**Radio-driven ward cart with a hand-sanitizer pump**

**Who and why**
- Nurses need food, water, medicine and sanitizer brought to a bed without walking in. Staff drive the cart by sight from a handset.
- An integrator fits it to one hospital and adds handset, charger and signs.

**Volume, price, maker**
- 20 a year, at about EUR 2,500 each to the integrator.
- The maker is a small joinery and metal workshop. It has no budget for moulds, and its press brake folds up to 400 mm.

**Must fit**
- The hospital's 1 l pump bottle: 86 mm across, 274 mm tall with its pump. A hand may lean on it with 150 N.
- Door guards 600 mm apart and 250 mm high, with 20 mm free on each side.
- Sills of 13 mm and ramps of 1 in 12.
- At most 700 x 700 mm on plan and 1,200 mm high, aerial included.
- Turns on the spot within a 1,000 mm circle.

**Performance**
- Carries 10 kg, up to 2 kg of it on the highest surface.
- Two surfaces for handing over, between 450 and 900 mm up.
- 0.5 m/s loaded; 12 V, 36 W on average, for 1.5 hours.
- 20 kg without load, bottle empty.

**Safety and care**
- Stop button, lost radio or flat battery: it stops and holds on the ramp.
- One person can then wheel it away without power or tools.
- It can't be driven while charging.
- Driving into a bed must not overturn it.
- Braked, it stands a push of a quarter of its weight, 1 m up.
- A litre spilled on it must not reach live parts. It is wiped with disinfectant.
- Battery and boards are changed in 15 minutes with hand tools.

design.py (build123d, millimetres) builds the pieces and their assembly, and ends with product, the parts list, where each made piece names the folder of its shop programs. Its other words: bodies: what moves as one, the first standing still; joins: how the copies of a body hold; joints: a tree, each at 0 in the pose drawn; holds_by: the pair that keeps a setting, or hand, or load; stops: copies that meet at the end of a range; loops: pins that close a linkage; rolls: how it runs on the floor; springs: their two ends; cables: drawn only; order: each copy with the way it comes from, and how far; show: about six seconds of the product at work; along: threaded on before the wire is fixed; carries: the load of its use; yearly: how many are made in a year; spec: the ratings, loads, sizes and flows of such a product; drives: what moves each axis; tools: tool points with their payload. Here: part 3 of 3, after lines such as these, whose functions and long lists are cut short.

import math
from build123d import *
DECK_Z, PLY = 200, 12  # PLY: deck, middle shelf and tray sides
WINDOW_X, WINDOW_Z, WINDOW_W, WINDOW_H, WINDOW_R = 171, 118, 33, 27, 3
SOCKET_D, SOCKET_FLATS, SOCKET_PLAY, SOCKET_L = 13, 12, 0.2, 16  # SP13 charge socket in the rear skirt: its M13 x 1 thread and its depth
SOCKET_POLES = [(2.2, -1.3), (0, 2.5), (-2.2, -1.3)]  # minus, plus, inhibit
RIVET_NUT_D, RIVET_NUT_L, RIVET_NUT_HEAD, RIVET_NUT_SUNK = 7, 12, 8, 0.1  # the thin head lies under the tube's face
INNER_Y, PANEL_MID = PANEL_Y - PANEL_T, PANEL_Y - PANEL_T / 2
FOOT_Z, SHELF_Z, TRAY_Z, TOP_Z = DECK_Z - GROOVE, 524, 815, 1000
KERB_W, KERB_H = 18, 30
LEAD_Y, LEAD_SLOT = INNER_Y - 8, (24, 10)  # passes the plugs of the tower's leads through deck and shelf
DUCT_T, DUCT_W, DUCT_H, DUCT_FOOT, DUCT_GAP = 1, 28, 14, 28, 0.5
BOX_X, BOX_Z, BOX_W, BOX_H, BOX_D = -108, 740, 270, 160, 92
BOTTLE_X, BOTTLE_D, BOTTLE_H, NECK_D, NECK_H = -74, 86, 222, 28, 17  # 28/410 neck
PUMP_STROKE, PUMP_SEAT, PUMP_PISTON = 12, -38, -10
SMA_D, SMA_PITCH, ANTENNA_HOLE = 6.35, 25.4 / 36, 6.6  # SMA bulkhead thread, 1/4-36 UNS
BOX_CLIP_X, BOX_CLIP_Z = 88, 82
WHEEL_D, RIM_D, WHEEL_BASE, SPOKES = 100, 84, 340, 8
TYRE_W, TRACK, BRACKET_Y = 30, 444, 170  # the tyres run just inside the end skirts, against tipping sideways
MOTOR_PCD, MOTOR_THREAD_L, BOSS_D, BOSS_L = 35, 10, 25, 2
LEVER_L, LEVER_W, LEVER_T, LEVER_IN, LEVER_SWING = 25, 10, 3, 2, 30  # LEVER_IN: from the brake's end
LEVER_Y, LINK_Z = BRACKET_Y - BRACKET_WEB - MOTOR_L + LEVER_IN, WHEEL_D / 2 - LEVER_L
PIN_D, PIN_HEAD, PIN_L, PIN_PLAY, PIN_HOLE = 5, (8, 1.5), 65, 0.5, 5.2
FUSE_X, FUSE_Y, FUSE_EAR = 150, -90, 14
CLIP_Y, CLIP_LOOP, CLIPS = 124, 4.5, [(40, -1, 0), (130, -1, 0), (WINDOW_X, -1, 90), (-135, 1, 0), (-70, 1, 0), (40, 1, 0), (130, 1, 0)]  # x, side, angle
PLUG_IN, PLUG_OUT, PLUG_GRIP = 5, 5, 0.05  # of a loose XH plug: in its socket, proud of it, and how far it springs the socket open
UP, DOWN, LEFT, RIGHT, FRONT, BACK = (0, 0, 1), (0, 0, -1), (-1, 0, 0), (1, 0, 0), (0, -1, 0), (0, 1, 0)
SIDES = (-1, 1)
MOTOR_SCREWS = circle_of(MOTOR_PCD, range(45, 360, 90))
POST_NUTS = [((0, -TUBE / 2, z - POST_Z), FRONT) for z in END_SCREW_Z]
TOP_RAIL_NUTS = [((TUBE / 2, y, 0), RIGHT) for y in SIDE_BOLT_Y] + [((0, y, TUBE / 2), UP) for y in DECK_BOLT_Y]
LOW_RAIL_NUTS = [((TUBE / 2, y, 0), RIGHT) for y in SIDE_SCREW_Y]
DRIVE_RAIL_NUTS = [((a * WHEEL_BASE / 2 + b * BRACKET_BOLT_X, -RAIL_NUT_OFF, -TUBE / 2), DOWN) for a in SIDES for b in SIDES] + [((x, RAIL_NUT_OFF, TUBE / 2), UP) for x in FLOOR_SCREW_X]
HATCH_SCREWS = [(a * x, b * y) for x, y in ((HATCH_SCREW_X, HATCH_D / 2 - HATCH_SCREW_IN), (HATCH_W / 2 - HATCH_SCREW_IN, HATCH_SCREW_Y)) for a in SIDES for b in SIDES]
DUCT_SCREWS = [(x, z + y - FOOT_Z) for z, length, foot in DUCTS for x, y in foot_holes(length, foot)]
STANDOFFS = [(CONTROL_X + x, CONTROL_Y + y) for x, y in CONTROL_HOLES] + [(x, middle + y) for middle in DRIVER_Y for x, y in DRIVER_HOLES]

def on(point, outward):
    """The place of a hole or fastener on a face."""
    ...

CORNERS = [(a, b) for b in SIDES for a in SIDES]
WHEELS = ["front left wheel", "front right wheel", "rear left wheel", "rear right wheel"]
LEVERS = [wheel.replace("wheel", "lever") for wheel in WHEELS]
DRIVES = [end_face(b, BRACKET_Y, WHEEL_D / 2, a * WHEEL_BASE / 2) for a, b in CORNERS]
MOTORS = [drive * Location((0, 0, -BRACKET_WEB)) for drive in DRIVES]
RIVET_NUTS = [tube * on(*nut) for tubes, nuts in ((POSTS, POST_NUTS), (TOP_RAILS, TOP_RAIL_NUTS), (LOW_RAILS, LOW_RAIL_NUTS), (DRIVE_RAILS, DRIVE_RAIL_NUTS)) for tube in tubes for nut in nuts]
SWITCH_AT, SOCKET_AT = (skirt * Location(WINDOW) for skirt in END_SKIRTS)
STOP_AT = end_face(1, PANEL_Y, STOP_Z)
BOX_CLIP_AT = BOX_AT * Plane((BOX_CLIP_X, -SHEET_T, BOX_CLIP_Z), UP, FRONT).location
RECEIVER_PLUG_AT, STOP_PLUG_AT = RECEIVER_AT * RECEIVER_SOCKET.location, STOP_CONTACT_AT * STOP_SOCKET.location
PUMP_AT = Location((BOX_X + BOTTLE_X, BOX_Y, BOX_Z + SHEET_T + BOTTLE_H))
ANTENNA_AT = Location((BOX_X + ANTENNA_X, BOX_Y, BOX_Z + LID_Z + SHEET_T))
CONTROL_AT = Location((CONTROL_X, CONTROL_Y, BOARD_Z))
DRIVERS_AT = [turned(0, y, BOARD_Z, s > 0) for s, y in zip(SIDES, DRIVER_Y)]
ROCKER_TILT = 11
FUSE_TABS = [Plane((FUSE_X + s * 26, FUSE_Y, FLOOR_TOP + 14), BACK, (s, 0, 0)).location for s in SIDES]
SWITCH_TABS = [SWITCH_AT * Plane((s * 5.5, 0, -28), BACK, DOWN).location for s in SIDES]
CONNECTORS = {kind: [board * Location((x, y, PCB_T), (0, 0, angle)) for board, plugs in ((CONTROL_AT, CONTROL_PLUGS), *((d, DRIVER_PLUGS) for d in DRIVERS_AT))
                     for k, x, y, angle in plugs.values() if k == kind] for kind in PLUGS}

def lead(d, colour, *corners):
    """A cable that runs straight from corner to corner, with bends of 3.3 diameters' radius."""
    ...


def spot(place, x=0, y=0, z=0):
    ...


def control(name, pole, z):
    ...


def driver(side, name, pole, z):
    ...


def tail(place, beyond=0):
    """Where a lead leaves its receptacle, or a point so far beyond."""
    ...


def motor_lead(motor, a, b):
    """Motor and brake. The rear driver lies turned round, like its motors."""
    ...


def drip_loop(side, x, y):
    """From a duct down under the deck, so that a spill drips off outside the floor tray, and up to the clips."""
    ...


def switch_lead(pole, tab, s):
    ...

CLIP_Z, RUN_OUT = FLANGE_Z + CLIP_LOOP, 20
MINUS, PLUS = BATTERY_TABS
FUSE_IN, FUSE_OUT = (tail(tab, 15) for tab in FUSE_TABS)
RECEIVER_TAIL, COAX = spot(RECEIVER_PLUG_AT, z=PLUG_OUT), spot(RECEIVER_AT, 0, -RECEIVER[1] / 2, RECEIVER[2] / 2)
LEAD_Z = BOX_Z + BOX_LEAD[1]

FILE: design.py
# Rails
#   Battery, 12 V 7 Ah, 3 A on average and 23 A at most: plus through the 25 A fuse to the control board's XT60, minus straight to it (4 mm2, 32 A receptacles).
#   Switched 12 V, 23 A: out to the main switch and back on the second XT60 (4 mm2).
#   Motor rail, 12 V, 10.9 A a side at most: from the control board's 30 A relay by one XT30 pair to each driver board (1.5 mm2); precharged through 68 ohms.
#   Run, 12 V 1.3 A: through a 2 A fuse and the stop button's contact; it feeds the relay's coil, the precharge and the brakes.
#   Logic, 5 V 1 A: step-down converter on the control board; controller, receiver.
#   Charge, 2 A: the cart's three-stage charger (14.7 V, then 13.8 V float) in the keyed rear socket, VH plug (0.5 mm2), and straight to the battery by a 3 A fuse.
#     The way drops 0.3 V at 2 A and 0.03 V at the tail. The charger's plug links the third pole to plus, which holds relay and brakes off.
# Loads and inputs
#   Gearmotors: each has a bridge of its own on its side's driver board, a current reading and a thermal cut-out, and a four-core lead with a VH plug (0.75 mm2).
#     The bridge limits it to 5.45 A (4.4 N m), whichever way the sides run. With a full load a curve or a turn on the spot takes 2.0 to 2.5 N m a wheel,
#     4.0 on two diagonal wheels, and a 13 mm sill 1.8. Against a bed it is the anti-tip legs that keep the cart up.
#     Wheeled by hand, the motors charge only the motor rail, whose clamps stay off up to 1.4 m/s.
#   Brakes, spring-applied, 0.25 A each to release: the control board's high-side switch on the run rail, by the signal and motor leads.
#     Each holds 2 N m at its wheel, and a ramp of 1 in 12 takes 0.34. A hand lever that is swung also opens its brake's coil circuit;
#     the relay closes only while the coils draw current, so the cart can't be driven with a release pedal in.
#   Driver boards: one eight-core lead each from the controller, with two grounds, speed, direction, wake, two currents and the brake line.
#   Stop button, normally closed, by a pair up the rear duct: it drops the relay and the brakes, and the dead brake line switches all four bridges off by itself.
#   Receiver: four-core lead up the front duct; coaxial lead to the antenna.
# Both tower leads are plugged at each end, and are laid before ducts, covers and the box's lid go on. The controller's firmware is not part of this design.
CABLES = [
    lead(4.2, "red", tail(PLUS), tail(PLUS, RUN_OUT), (FUSE_IN.X, FUSE_Y, 155), FUSE_IN, tail(FUSE_TABS[0])),
    lead(4.2, "red", tail(FUSE_TABS[1]), FUSE_OUT, (FUSE_OUT.X, FUSE_Y, 128), *control("battery", 2, 128)),
    lead(4.2, "black", tail(MINUS), tail(MINUS, RUN_OUT), *control("battery", 1, 160)),
    *[switch_lead(pole, tab, s) for pole, tab, s in zip((1, 2), SWITCH_TABS, SIDES)],
    *[lead(3, colour, *control("front power", pole, z)[::-1], (x, y, z), *driver(-1, "power", pole, z)) for pole, colour, x, y, z in ((1, "black", 10, -96, 135), (2, "red", 60, -52, 140))],
    *[lead(3, colour, *control("rear power", pole, z)[::-1], *driver(1, "power", pole, z)) for pole, colour, z in ((1, "black", 135), (2, "red", 140))],
    lead(5.5, "grey", *control("front signal", None, 148)[::-1], (90, -48, 148), *driver(-1, "signal", None, 148)),
    lead(5.5, "grey", *control("rear signal", None, 148)[::-1], *driver(1, "signal", None, 148)),
    *[motor_lead(motor, a, b) for motor, (a, b) in zip(MOTORS, CORNERS)],
    lead(4, "grey", RECEIVER_TAIL, (BOX_X + BOX_CLIP_X, RECEIVER_TAIL.Y, RECEIVER_TAIL.Z), spot(BOX_CLIP_AT, 14, 0, CLIP_LOOP), spot(BOX_CLIP_AT, -14, 0, CLIP_LOOP),
         (0, RECEIVER_TAIL.Y, LEAD_Z + 22), (0, RECEIVER_TAIL.Y, LEAD_Z), (0, -LEAD_Y, LEAD_Z), *drip_loop(-1, 0, -CLIP_Y), (144, -CLIP_Y, CLIP_Z), (213, -CLIP_Y, 160), *control("receiver", None, 160)),
    lead(2, "black", COAX, COAX - (0, 0, 40), spot(ANTENNA_AT, z=-90), spot(ANTENNA_AT, z=-9)),
    *[lead(1.8, "orange", spot(STOP_PLUG_AT, -x, 0, PLUG_OUT), *drip_loop(1, x, CLIP_Y + 3.5 + x), (164 + x, CLIP_Y + 3.5 + x, CLIP_Z), (164 + x, 90, CLIP_Z), *control("stop", pole, CLIP_Z))
      for pole, x in ((1, -1.25), (2, 1.25))],
    *[lead(1.8, colour, spot(SOCKET_AT, x, y, -SOCKET_L), spot(SOCKET_AT, x, y, -26), spot(SOCKET_AT, x, 32, -26), (-WINDOW_X - x, 190, 150), (-WINDOW_X - x, CLIP_Y - 3 - x, CLIP_Z),
           (141 - x, CLIP_Y - 3 - x, CLIP_Z), (141 - x, 105 - x, 128), *control("charge", pole, 128)) for pole, (colour, (x, y)) in enumerate(zip(("black", "red", "yellow"), SOCKET_POLES), 1)],
]


# ======== Lists
def names(piece, first, last=None):
    return [f"{piece}-{n}" for n in range(first, (last or first) + 1)]


def share(piece, k, count=1):
    """The k-th lot of count copies."""
    return names(piece, k * count + 1, (k + 1) * count)


def put(copies, way=None, travel=30):
    step = {"put": [copies] if isinstance(copies, str) else copies}
    return step | {"from": list(way), "travel": travel} if way else step


def carry(copies, *moves):
    return {"put": copies, "path": [list(move) for move in moves]}


def group(name, *steps):
    return {"group": name, "steps": list(steps)}


def bearing(n):
    return names("Bearing inner ring", n) + names("Bearing outer ring", n)


def drive_steps(k):
    """Each bearing is pressed on by its inner ring."""
    out, inward = (0, CORNERS[k][1], 0), (0, -CORNERS[k][1], 0)
    return [
        group(f"motor {k + 1}", put(share("Gearmotor", k) + share("Gearmotor shaft", k) + share("Brake lever", k)), put(share("Shaft key", k), way_of(DRIVES[k] * on((0, 0, 0), RIGHT)))),
        group(f"axle {k + 1}", put(share("Hub", k)), put(bearing(2 * k + 2), inward, 60), put(share("Bearing housing", k), inward, 60), put(bearing(2 * k + 1), inward), put(share("Hub circlip", k), inward)),
        group(f"drive {k + 1}", put(share("Motor bracket", k)), put(f"@motor {k + 1}", inward, 70), put(share("Motor screw", k, 4), out),
              put(f"@axle {k + 1}", out), put(share("Housing screw", k, 4), out), put(share("Hub cap", k), out),
              put(share("Wheel centre", k) + share("Tyre", k), out), put(share("Wheel screw", k, 4), out)),
        put(f"@drive {k + 1}", DOWN, 100), put(share("Bracket bolt", k, 2), DOWN, 80)]


def release_steps():
    pedals = [step for k, s in enumerate(SIDES) for step in (put(share("Release pedal", k), (s, 0, 0)), put(share("Pedal screw", k), (0, -s, 0)), put(share("Pedal nut", k), (0, s, 0)))]
    return [group("link", put("Release link-1"), *pedals), put("@link", DOWN, 60), put(names("Link spacer", 1, 4), DOWN),
            carry(names("Release pin", 1, 2), (0, -PIN_L - 2, 0), (0, 0, -40)), put(names("Pin clip", 1, 2), DOWN)]


def duct_steps(k):
    """In at the tower's open end; the lower duct passes edgewise between kerb and shelf, and is swung against the panel. The lift over the kerb also clears the shelf's lip."""
    off, over_kerb, away, screws = (0, -SIDES[k] * 60, 0), (0, 0, KERB_H + 10), (350, 0, 0), share("Duct screw", k, len(DUCT_SCREWS))
    swing = {"turn": {"at": [DUCT_FOOT, SIDES[k] * INNER_Y, DECK_Z], "axis": list(UP), "angle": 90 * SIDES[k]}}
    return [carry(share("Lower duct", k), off, (208, 0, 0), over_kerb, away) | swing, carry(share("Upper duct", k), off, over_kerb, away), carry(share("Duct cover", k), off, away),
            carry(screws[:2] + screws[4:6], off, over_kerb, away), carry(screws[2:4] + screws[6:], off, away)]


def lever_axis(k, z):
    a, b = CORNERS[k]
    return {"at": [a * WHEEL_BASE / 2, b * (LEVER_Y + LEVER_T / 2), z], "axis": list(BACK)}


def wheel_copies(k):
    lots = (("Gearmotor shaft", 1), ("Shaft key", 1), ("Hub", 1), ("Bearing inner ring", 2), ("Hub circlip", 1), ("Hub cap", 1), ("Wheel centre", 1), ("Tyre", 1), ("Wheel screw", 4))
    return [copy for piece, count in lots for copy in share(piece, k, count)]


def made(material, finish, *pieces):
    return {piece: {"folder": piece.lower().replace(" ", "_").replace("-", "_"), "material": material, "finish": finish} for piece in pieces}


def bought(name, finish, material, grams, **more):
    return {"bought": name, "finish": finish, "material": material, "grams": grams, **more}


def thread(male, d, pitch, start, end, x=0, y=0):
    return {"male": male, "d": d, "pitch": pitch, "from": [x, y, start], "to": [x, y, end]}


def way_of(place):
    return tuple(round(v) for v in place.z_axis.direction)


GEARMOTOR = ("planetary DC gear motor 12 V 35 W, 42 mm, 51:1, 100 rpm, 2.8 N m at 3.6 A, steel gears for 8 N m, with ball bearings, thermal cut-out "
             "and spring-applied brake 3 W with latching hand release that opens its coil circuit")
WHEEL = "wheel 100 x 30, spoked nylon centre with rubber tyre"
PUMP = "lotion pump 28/410, 2 ml a stroke"
SWITCH = "snap-in rocker switch 28 x 22, 12 V 30 A"
SOCKET = "keyed panel socket SP13, 3 poles 13 A, female contacts"
STOP = "emergency stop button 22 mm, latching, with normally closed contact block 24 V 3 A and XH socket"
RIVET_NUT_TUBES = [f"{piece}-{n + 1}" for piece, count, nuts in (("Post", 4, POST_NUTS), ("Top rail", 2, TOP_RAIL_NUTS), ("Lower rail", 2, LOW_RAIL_NUTS), ("Drive rail", 2, DRIVE_RAIL_NUTS)) for n in range(count) for _ in nuts]
T_NUTS, BOX_CLIP = names("T-nut", 1, len(HATCH_SCREWS)), f"Cable clip-{len(CLIPS) + 1}"
BOARD_CONNECTORS = {board: [f"{kind} connector-{n + 1}" for kind, places in CONNECTORS.items() for n, place in enumerate(places) if (place.position - at.position).length < reach]
                    for board, at, reach in (("Control board-1", CONTROL_AT, 90), ("Driver board-1", DRIVERS_AT[0], 50), ("Driver board-2", DRIVERS_AT[1], 50))}

product = {
    "name": "Sanitizer dispensing ward robot",
    "yearly": 20,
    "pieces": {
        **made("mild steel S235", "dark grey paint", "Post", "Top rail", "Lower rail", "Drive rail", "Anti-tip leg"),
        **made("aluminium 6063-T6", "aluminium", "Motor bracket"),
        **made("aluminium 6061-T6", "aluminium", "Hub", "Bearing housing"),
        **made("PA12", "black plastic", "Splash cover"),
        **made("PA12", "red plastic", "Release pedal"),
        **made("aluminium 5052-H32", "aluminium", "Floor tray", "Battery strap", "Switch plate", "Socket plate", "Release link"),
        **made("aluminium 5052-H32", "white paint", "Box shell", "Box back", "Box divider", "Box cleat", "Box lid", "Lower duct", "Upper duct", "Duct cover"),
        **made("aluminium 6063-T6", "white paint", "Ledge strip", "Side strip"),
        **made("plywood", "white paint", "End skirt", "Side skirt", "Deck", "Hatch", "Front panel", "Rear panel", "Middle shelf", "Top shelf", "Front arch", "Rear arch", "Tray side"),
        **made("pine", "white paint", "Kerb", "Shelf lip"),
        **made("foam", "black rubber", "Battery pad"),
        **made("FR4", "green plastic", "Control board", "Driver board"),
        "Gearmotor": bought(GEARMOTOR, "zinc steel", "steel", 720, threads=[thread(False, 4, 0.7, 0, -MOTOR_THREAD_L, x, y) for x, y in MOTOR_SCREWS]),
        "Gearmotor shaft": bought(GEARMOTOR, "steel", "steel", 40),
        "Brake lever": bought(GEARMOTOR, "zinc steel", "steel", 8),
        "Bearing inner ring": bought("BEARING 6804", "steel", "bearing steel 100Cr6", 6),
        "Bearing outer ring": bought("BEARING 6804", "steel", "bearing steel 100Cr6", 12),
        "Hub circlip": bought("circlip DIN 471 20 x 1.2", "blackened steel", "spring steel", 1.3, flexible=True),
        "Hub cap": bought("ribbed blanking plug for a 16.5 mm hole", "white rubber", "TPE", 1),
        "Leg glide": bought("ribbed glide for square tube 20 x 20", "black plastic", "PA6", 4),
        "Release pin": bought("clevis pin 5 x 65, grooved for an E-clip", "zinc steel", "steel", 10),
        "Link spacer": bought("nylon spacer 5.2 x 8 x 22", "white plastic", "PA6", 0.7),
        "Shaft key": bought("parallel key DIN 6885 A 4 x 4 x 18", "steel", "steel C45", 2.2),
        "Wheel centre": bought(WHEEL, "white plastic", "PA6", 55),
        "Tyre": bought(WHEEL, "black rubber", "rubber NR", 75),
        "Battery": bought("sealed lead battery 12 V 7 Ah for cyclic use", "black plastic", "ABS", 2100),
        "Fuse holder": bought("blade fuse holder ATO 30 A with 6.3 mm tabs", "black plastic", "PA6", 15),
        "Fuse": bought("blade fuse ATO 25 A", "white plastic", "PA6", 2),
        "XT60 connector": bought("XT60 socket and plug, 30 A", "yellow plastic", "PA6", 7),
        "XT30 connector": bought("XT30 socket and plug, 15 A", "yellow plastic", "PA6", 2),
        **{f"VH{n} connector": bought(f"JST VH socket and plug, {n} poles, 10 A", "white plastic", "PA6", 0.75 * n) for n in (3, 4)},
        **{f"XH{n} connector": bought(f"JST XH socket and plug, {n} poles, 3 A", "white plastic", "PA6", 1) for n in (2, 4, 8)},
        **{piece: bought(f"JST XH plug, {n} poles, 3 A", "white plastic", "PA6", 0.4) for piece, n in (("Stop plug", 2), ("Receiver plug", 4))},
        "Power receptacle": bought("insulated receptacle 6.3 x 0.8 for 4 mm2, 32 A", "yellow plastic", "PA6", 1.6),
        "Flag receptacle": bought("insulated flag receptacle 6.3 x 0.8 for 4 mm2, 32 A", "yellow plastic", "PA6", 1.6),
        "Main switch": bought(SWITCH, "black plastic", "PA6", 12),
        "Switch rocker": bought(SWITCH, "#7a2018 plastic", "PC", 3),
        "Charge socket": bought(SOCKET, "black plastic", "PA6", 5, threads=[thread(True, SOCKET_D, 1, 0, -9)]),
        "Socket nut": bought("panel nut M13 x 1", "black plastic", "PA6", 0.5, threads=[thread(False, SOCKET_D, 1, 0, 3)]),
        "Stop button": bought(STOP, "yellow plastic", "PA6", 15, threads=[thread(True, 22, 1.5, 0, -20)]),
        "Stop head": bought(STOP, "red plastic", "PA6", 15),
        "Stop contact": bought(STOP, "black plastic", "PA6", 25, threads=[thread(False, 22, 1.5, 0, -16)]),
        "Receiver": bought("radio receiver 2.4 GHz, 6 channels, 5 V 0.2 W", "black plastic", "ABS", 15),
        "Antenna": bought("whip antenna 2.4 GHz on an SMA bulkhead socket", "black plastic", "TPE", 12, threads=[thread(True, SMA_D, SMA_PITCH, 0, -9)]),
        "Antenna nut": bought("SMA bulkhead nut 1/4-36", "brass", "brass C360", 0.4, threads=[thread(False, SMA_D, SMA_PITCH, 0, 2)]),
        "Foam tape": bought("double-sided foam tape 40 x 20 x 1", "grey plastic", "foam", 0.2),
        "Bottle": bought("bottle 1 l, neck 28/410", "white plastic", "HDPE", 60, threads=[thread(True, NECK_D, 4.2, BOTTLE_H, BOTTLE_H - 15)]),
        "Pump body": bought(PUMP, "white plastic", "PP", 14, threads=[thread(False, NECK_D, 4.2, 0, -15)]),
        "Pump head": bought(PUMP, "white plastic", "PP", 9),
        "Pump spring": bought(PUMP, "stainless steel", "stainless steel 304", 1.5),
        "Valve ball": bought(PUMP, "clear", "glass", 0.2),
        "Tray grommet": bought("grommet 22 x 26 x 1.5", "black rubber", "rubber EPDM", 1.6),
        "Box grommet": bought("grommet 16 x 20 x 1.5", "black rubber", "rubber EPDM", 1.2),
        "Finger grommet": bought("grommet 26 x 30 x 6", "white rubber", "rubber EPDM", 2.8),
        "Hatch gasket": bought("self-adhesive closed-cell EPDM sponge strip 6 x 3", "black rubber", "foam", 4),
        "Cable clip": bought("self-adhesive cable clip 20 x 20", "white plastic", "PA6", 1.3),
        "Rivet nut": bought("rivet nut M5, steel, knurled, thin countersunk head", "zinc steel", "steel", 1.7, threads=[thread(False, 5, 0.8, -4, -RIVET_NUT_L)]),
        "T-nut": bought("T-nut M4 x 5.5", "zinc steel", "steel", 1.8, threads=[thread(False, 4, 0.7, 1, -5.5)]),
        "Deck washer": bought("large washer ISO 7093 M5", "white paint", "steel", 1.4),
        "Deck bolt": {"bought": "ISO7380 M5x55", "finish": "white paint"},
        "Panel screw": {"bought": "WOOD 3x30", "finish": "blackened steel"},
        "Top shelf screw": {"bought": "WOOD 2.5x25", "finish": "blackened steel"},
        "Side bolt": {"bought": "ISO4762 M5x20", "finish": "blackened steel"},
        "Skirt screw": {"bought": "ISO10642 M5x16", "finish": "white paint"},
        "Lid screw": {"bought": "ISO7045 M3x6", "finish": "blackened steel"},
        **{piece: {"bought": size} for piece, size in {
            "Bracket bolt": "ISO4762 M5x20", "Motor screw": "ISO7380 M4x12", "Housing screw": "ISO4762 M3x10", "Wheel screw": "ISO7380 M4x12", "Tray screw": "ISO7380 M5x12", "Tray nut": "CLINCH M4",
            "Standoff": "STANDOFF M3x8", "Strap screw": "ISO7380 M4x10", "Board screw": "ISO7045 M3x6", "Cover insert": "INSERT M3x5", "Plate screw": "ISO10642 M3x12",
            "Duct screw": "TAPPING 2.9x6.5", "Pin clip": "DIN6799 4", "Pedal screw": "ISO7380 M4x20", "Pedal nut": "ISO10511 M4", "Hatch screw": "ISO10642 M4x12", "Ledge screw": "WOOD 2.5x10",
            "Arch screw": "WOOD 2.5x25", "Tray side screw": "WOOD 3x30", "Foot screw": "WOOD 2.5x25", "Rivet": "RIVET 3x3", "Box nut": "CLINCH M4", "Box washer": "ISO7089 M4",
            "Box screw": "ISO7380 M4x14", "Lid nut": "CLINCH M3"}.items()},
    },
    "bodies": {"chassis": ["Drive rail-1"], **{wheel: wheel_copies(k) for k, wheel in enumerate(WHEELS)}, "plunger": ["Pump head-1"], "rocker": ["Switch rocker-1"], "mushroom": ["Stop head-1"],
               **{lever: share("Brake lever", k) for k, lever in enumerate(LEVERS)},
               "link": ["Release link-1", *names("Link spacer", 1, 4), *[copy for piece in ("Release pin", "Pin clip", "Release pedal", "Pedal screw", "Pedal nut") for copy in names(piece, 1, 2)]]},
    "joins": [
        # MIG welds. Every screw of the wheel drives also has medium thread locker, which is no join of this list
        *[[f"Post-{k + 1}", f"{rail}-{k % 2 + 1}", "weld"] for k in range(4) for rail in ("Top rail", "Lower rail")],
        *[[f"Drive rail-{a}", f"Lower rail-{b}", "weld"] for a in (1, 2) for b in (1, 2)],
        *[[f"Anti-tip leg-{k + 1}", f"Drive rail-{k // 2 + 1}", "weld"] for k in range(4)],
        *[[f"Leg glide-{n}", f"Anti-tip leg-{n}", "press"] for n in range(1, 5)],
        *[[f"Rivet nut-{n + 1}", tube, "crimp"] for n, tube in enumerate(RIVET_NUT_TUBES)],
        *[[f"Shaft key-{n}", f"Gearmotor shaft-{n}", "press"] for n in range(1, 5)],
        *[[copy, f"Hub-{k + 1}", "press"] for k in range(4) for copy in share("Bearing inner ring", k, 2) + share("Hub cap", k)],
        *[[copy, "Floor tray-1", "press"] for copy in names("Tray nut", 1, 3) + names("Standoff", 1, len(STANDOFFS))],
        *[[copy, "Floor tray-1", "glue"] for copy in names("Cable clip", 1, len(CLIPS))],
        *[[copy, board, "solder"] for board, connectors in BOARD_CONNECTORS.items() for copy in connectors],
        ["Battery pad-1", "Floor tray-1", "glue"],
        ["Fuse-1", "Fuse holder-1", "press"],
        *[[copy, tabs, "press"] for k, tabs in enumerate(("Battery-1", "Fuse holder-1")) for copy in share("Power receptacle", k, 2)],
        *[[copy, "Main switch-1", "press"] for copy in names("Flag receptacle", 1, 2)],
        ["Stop plug-1", "Stop contact-1", "press"], ["Receiver plug-1", "Receiver-1", "press"],
        *[[copy, f"Splash cover-{k + 1}", "press"] for k in range(2) for copy in share("Cover insert", k, 2)],
        ["Main switch-1", "Switch plate-1", "snap"],
        *[[copy, "Deck-1", "press"] for copy in T_NUTS],
        ["Hatch gasket-1", "Deck-1", "glue"],
        *[[copy, "Middle shelf-1", "glue"] for copy in names("Shelf lip", 1, 2)],
        *[[panel, board, "glue"] for panel in ("Front panel-1", "Rear panel-1") for board in ("Middle shelf-1", "Top shelf-1", "Deck-1")],
        ["Front arch-1", "Front panel-1", "glue"], ["Rear arch-1", "Rear panel-1", "glue"],
        *[[copy, "Box back-1", "press"] for copy in names("Box nut", 1, 4)],
        ["Lid nut-1", "Box divider-1", "press"], ["Lid nut-2", "Box shell-1", "press"],
        ["Foam tape-1", "Box back-1", "glue"], ["Receiver-1", "Foam tape-1", "glue"], [BOX_CLIP, "Box back-1", "glue"],
        ["Bottle-1", "Box shell-1", "rests"],
    ],
    "joints": [
        *[{"name": wheel, "type": "hinge", "on": "chassis", "moves": wheel, "at": [a * WHEEL_BASE / 2, b * TRACK / 2, WHEEL_D / 2], "axis": [0, 1, 0]} for wheel, (a, b) in zip(WHEELS, CORNERS)],
        {"name": "pump", "type": "slide", "on": "chassis", "moves": "plunger", "at": list(PUMP_AT.position), "axis": list(DOWN), "range": [0, PUMP_STROKE]},
        {"name": "main switch", "type": "hinge", "on": "chassis", "moves": "rocker", "at": list(SWITCH_AT.position), "axis": list(DOWN), "range": [0, 2 * ROCKER_TILT], "holds_by": ["Switch rocker-1", "Main switch-1"]},
        {"name": "stop button", "type": "slide", "on": "chassis", "moves": "mushroom", "at": list(STOP_AT.position), "axis": list(FRONT), "range": [0, 5], "holds_by": ["Stop head-1", "Stop button-1"]},
        {"name": "brake release", "type": "hinge", "on": "chassis", "moves": LEVERS[0], **lever_axis(0, WHEEL_D / 2), "range": [-LEVER_SWING, LEVER_SWING], "holds_by": ["Brake lever-1", "Gearmotor-1"]},
        *[{"name": LEVERS[k], "type": "hinge", "on": "chassis", "moves": LEVERS[k], **lever_axis(k, WHEEL_D / 2)} for k in (1, 2, 3)],
        {"name": "link", "type": "hinge", "on": LEVERS[0], "moves": "link", **lever_axis(0, LINK_Z)},
    ],
    "loops": [{"between": ["link", LEVERS[k]], **lever_axis(k, LINK_Z)} for k in (1, 2, 3)],
    "stops": [
        *[{"joint": "pump", "at": at, "between": ["Pump head-1", "Pump body-1"]} for at in (0, PUMP_STROKE)],
        *[{"joint": "main switch", "at": at, "between": ["Switch rocker-1", "Main switch-1"]} for at in (0, 2 * ROCKER_TILT)],
        *[{"joint": "stop button", "at": at, "between": ["Stop head-1", "Stop button-1"]} for at in (0, 5)],
        *[{"joint": "brake release", "at": s * LEVER_SWING, "between": ["Brake lever-1", "Gearmotor-1"]} for s in SIDES],
    ],
    "springs": [{"copy": "Pump spring-1", "from": ["chassis", list(spot(PUMP_AT, z=PUMP_SEAT))], "to": ["plunger", list(spot(PUMP_AT, z=PUMP_PISTON))]}],
    # The peak is the bridge's limit.
    "drives": [{"joint": wheel, "by": [f"Gearmotor-{k + 1}", f"Gearmotor shaft-{k + 1}"], "rated": 2.8, "peak": 4.4, "speed": 570, "brake": True} for k, wheel in enumerate(WHEELS)],
    "rolls": {"along": [1, 0, 0], "wheels": [[wheel, f"Tyre-{k + 1}"] for k, wheel in enumerate(WHEELS)]},
    "tools": [{"on": "Middle shelf-1", "at": [0, 0, SHELF_Z], "payload_kg": 10}],
    "carries": [{"on": ["Hatch-1"], "newtons": 40}, {"on": ["Middle shelf-1"], "newtons": 40}, {"on": ["Top shelf-1"], "newtons": 20},
                {"on": ["Box shell-1"], "newtons": 9}],
    "cables": CABLES,
    "order": [
        put("Lower rail-1"), put("Post-1", FRONT), put("Top rail-1", BACK), put("Post-3", BACK),
        put(names("Drive rail", 1, 2), RIGHT), put("Lower rail-2", RIGHT), put("Post-2", FRONT), put("Top rail-2", UP), put("Post-4", BACK),
        put(names("Anti-tip leg", 1, 4), DOWN), put(names("Leg glide", 1, 4), DOWN),
        *[put([f"Rivet nut-{n + 1}" for n, nut in enumerate(RIVET_NUTS) if way_of(nut) == way], way, 15) for way in (UP, DOWN, LEFT, RIGHT, FRONT, BACK)],
        *[step for k in range(4) for step in drive_steps(k)], *release_steps(),
        *[group(board, put(board), put(connectors, UP)) for board, connectors in BOARD_CONNECTORS.items()],
        group("floor", put("Floor tray-1"), put(names("Tray nut", 1, 3) + names("Standoff", 1, len(STANDOFFS)), DOWN), put(names("Tray grommet", 1, 2) + names("Cable clip", 1, len(CLIPS)), UP),
              *[put(f"@{board}", UP, 50) for board in BOARD_CONNECTORS], put(names("Board screw", 1, len(STANDOFFS)), UP), put("Fuse holder-1", UP), put("Strap screw-3", UP), put("Fuse-1", UP)),
        put("@floor", UP, 120), put(names("Tray screw", 1, 4), UP),
        put("Battery pad-1", UP, 120), put("Battery-1", UP, 120), put("Battery strap-1", UP, 120), put(names("Strap screw", 1, 2), UP, 120),
        group("front cover", put("Splash cover-1"), put(names("Cover insert", 1, 2), FRONT)),
        group("rear cover", put("Splash cover-2"), put(names("Cover insert", 3, 4), BACK)),
        group("switch", put("Switch plate-1"), put(["Main switch-1", "Switch rocker-1"], FRONT, 40), put(names("Flag receptacle", 1, 2), BACK, 12)),
        group("socket", put("Socket plate-1"), put("Charge socket-1", BACK), put("Socket nut-1", FRONT)),
        group("front skirt", put("End skirt-1"), put("@switch", BACK), put("@front cover", BACK, 40), put(names("Plate screw", 1, 2), FRONT)),
        group("rear skirt", put("End skirt-2"), put("@socket", FRONT), put("@rear cover", FRONT, 40), put(names("Plate screw", 3, 4), BACK)),
        put("Side skirt-1", LEFT), put(names("Skirt screw", 9, 10), LEFT), put("Side skirt-2", RIGHT), put(names("Skirt screw", 11, 12), RIGHT),
        put("@front skirt", FRONT, 45), put(names("Skirt screw", 1, 4), FRONT), put("@rear skirt", BACK, 45), put(names("Skirt screw", 5, 8), BACK),
        put("Power receptacle-3", LEFT, 12), put("Power receptacle-4", RIGHT, 12), put(names("Power receptacle", 1, 2), RIGHT, 12),
        # The box's nuts are clinched before its sheets are painted
        group("divider", put("Box divider-1"), put("Lid nut-1", DOWN)),
        group("box back", put("Box back-1"), put(names("Box nut", 1, 4) + ["Box grommet-1", BOX_CLIP, "Foam tape-1"], FRONT), put("Receiver-1", FRONT)),
        group("lid", put("Box lid-1"), put("Antenna-1", UP), put("Antenna nut-1", DOWN)),
        group("box", put("Box shell-1"), put("Lid nut-2", LEFT), put("@divider", BACK, 100), put("Box cleat-1", UP, 170), put(names("Rivet", 8, 11), DOWN), put(names("Rivet", 12, 13), LEFT), put("@box back", BACK),
              put(names("Rivet", 1, 2), LEFT), put(names("Rivet", 3, 4), RIGHT), put(names("Rivet", 5, 7), DOWN)),
        group("deck", put("Deck-1"), put(T_NUTS, DOWN), put("Hatch gasket-1", UP), put("Ledge strip-1", FRONT), put("Ledge strip-2", BACK), put(names("Ledge screw", 1, 8), UP)),
        group("top tray", put("Tray side-1"), put(["Front arch-1", "Rear arch-1"], RIGHT), put(names("Arch screw", 1, 4), LEFT, 40), put("Tray side-2", RIGHT), put(names("Arch screw", 5, 8), RIGHT, 40),
              put("Top shelf-1", DOWN), put(names("Tray side screw", 1, 6), DOWN, 40)),
        # The lips are glued on before the shelf is painted
        group("shelf", put("Middle shelf-1"), put(names("Shelf lip", 1, 2), UP)),
        group("rear", put("Rear panel-1"), put(["Stop button-1", "Stop head-1"], BACK), put("Stop contact-1", FRONT)),
        group("tower", put("Front panel-1"), put("@shelf", BACK), put(["Kerb-1", "Kerb-2"], BACK), put("@top tray", UP), put(names("Panel screw", 1, 4) + names("Top shelf screw", 1, 2), FRONT, 40),
              put("@box", FRONT), *[carry(names(piece, n), (0, 30, 0), way) for piece in ("Box washer", "Box screw") for n, way in enumerate([(-300, 0, 0), (0, 0, 200)] * 2, 1)],
              put("@rear", BACK, 50), put(names("Panel screw", 5, 8) + names("Top shelf screw", 3, 4), BACK, 40), put("@deck", DOWN), put(names("Foot screw", 1, 8), DOWN, 40)),
        put("@tower", UP, 40), put(names("Deck washer", 1, 4), UP), put(names("Deck bolt", 1, 4), UP, 60),
        put("Side strip-1", LEFT), put(names("Side bolt", 1, 3), LEFT), put("Side strip-2", RIGHT), put(names("Side bolt", 4, 6), RIGHT),
        carry(["Receiver plug-1"], (12, 0, 0), (0, 0, 60)), put("Stop plug-1", DOWN, 12), *duct_steps(0), *duct_steps(1),
        put("@lid", UP, 50), put("Lid screw-1", UP), put("Lid screw-2", RIGHT),
        group("hatch", put("Hatch-1"), put("Finger grommet-1", UP)),
        carry(["@hatch"], (0, 0, 40), (560, 0, 0)), carry(names("Hatch screw", 1, len(HATCH_SCREWS)), (0, 0, 60), (560, 0, 0)),
        group("dispenser", put("Bottle-1"), put(["Pump body-1", "Pump head-1", "Pump spring-1", "Valve ball-1"], UP, 230)), put("@dispenser", UP, 170),
    ],
    "show": [
        {"move": {"roll": -500}, "seconds": 2},
        {"move": {"pump": PUMP_STROKE}, "seconds": 0.5}, {"move": {"pump": 0}, "seconds": 0.5},
        {"move": {"pump": PUMP_STROKE}, "seconds": 0.5}, {"move": {"pump": 0}, "seconds": 0.5},
        {"move": {"roll": 0}, "seconds": 2},
        {"move": {"stop button": 5}, "seconds": 0.4},
        {"move": {"brake release": LEVER_SWING}, "seconds": 0.4},
    ],
    "spec": {"grams": 20000, "volts": 12, "watts": 36, "run_hours": 1.5,
             "loads": [{"on": "Box shell-1", "newtons": 150, "way": list(DOWN), "at": list(spot(PUMP_AT, z=-BOTTLE_H))}]},  # a hand leaning on the pump
}
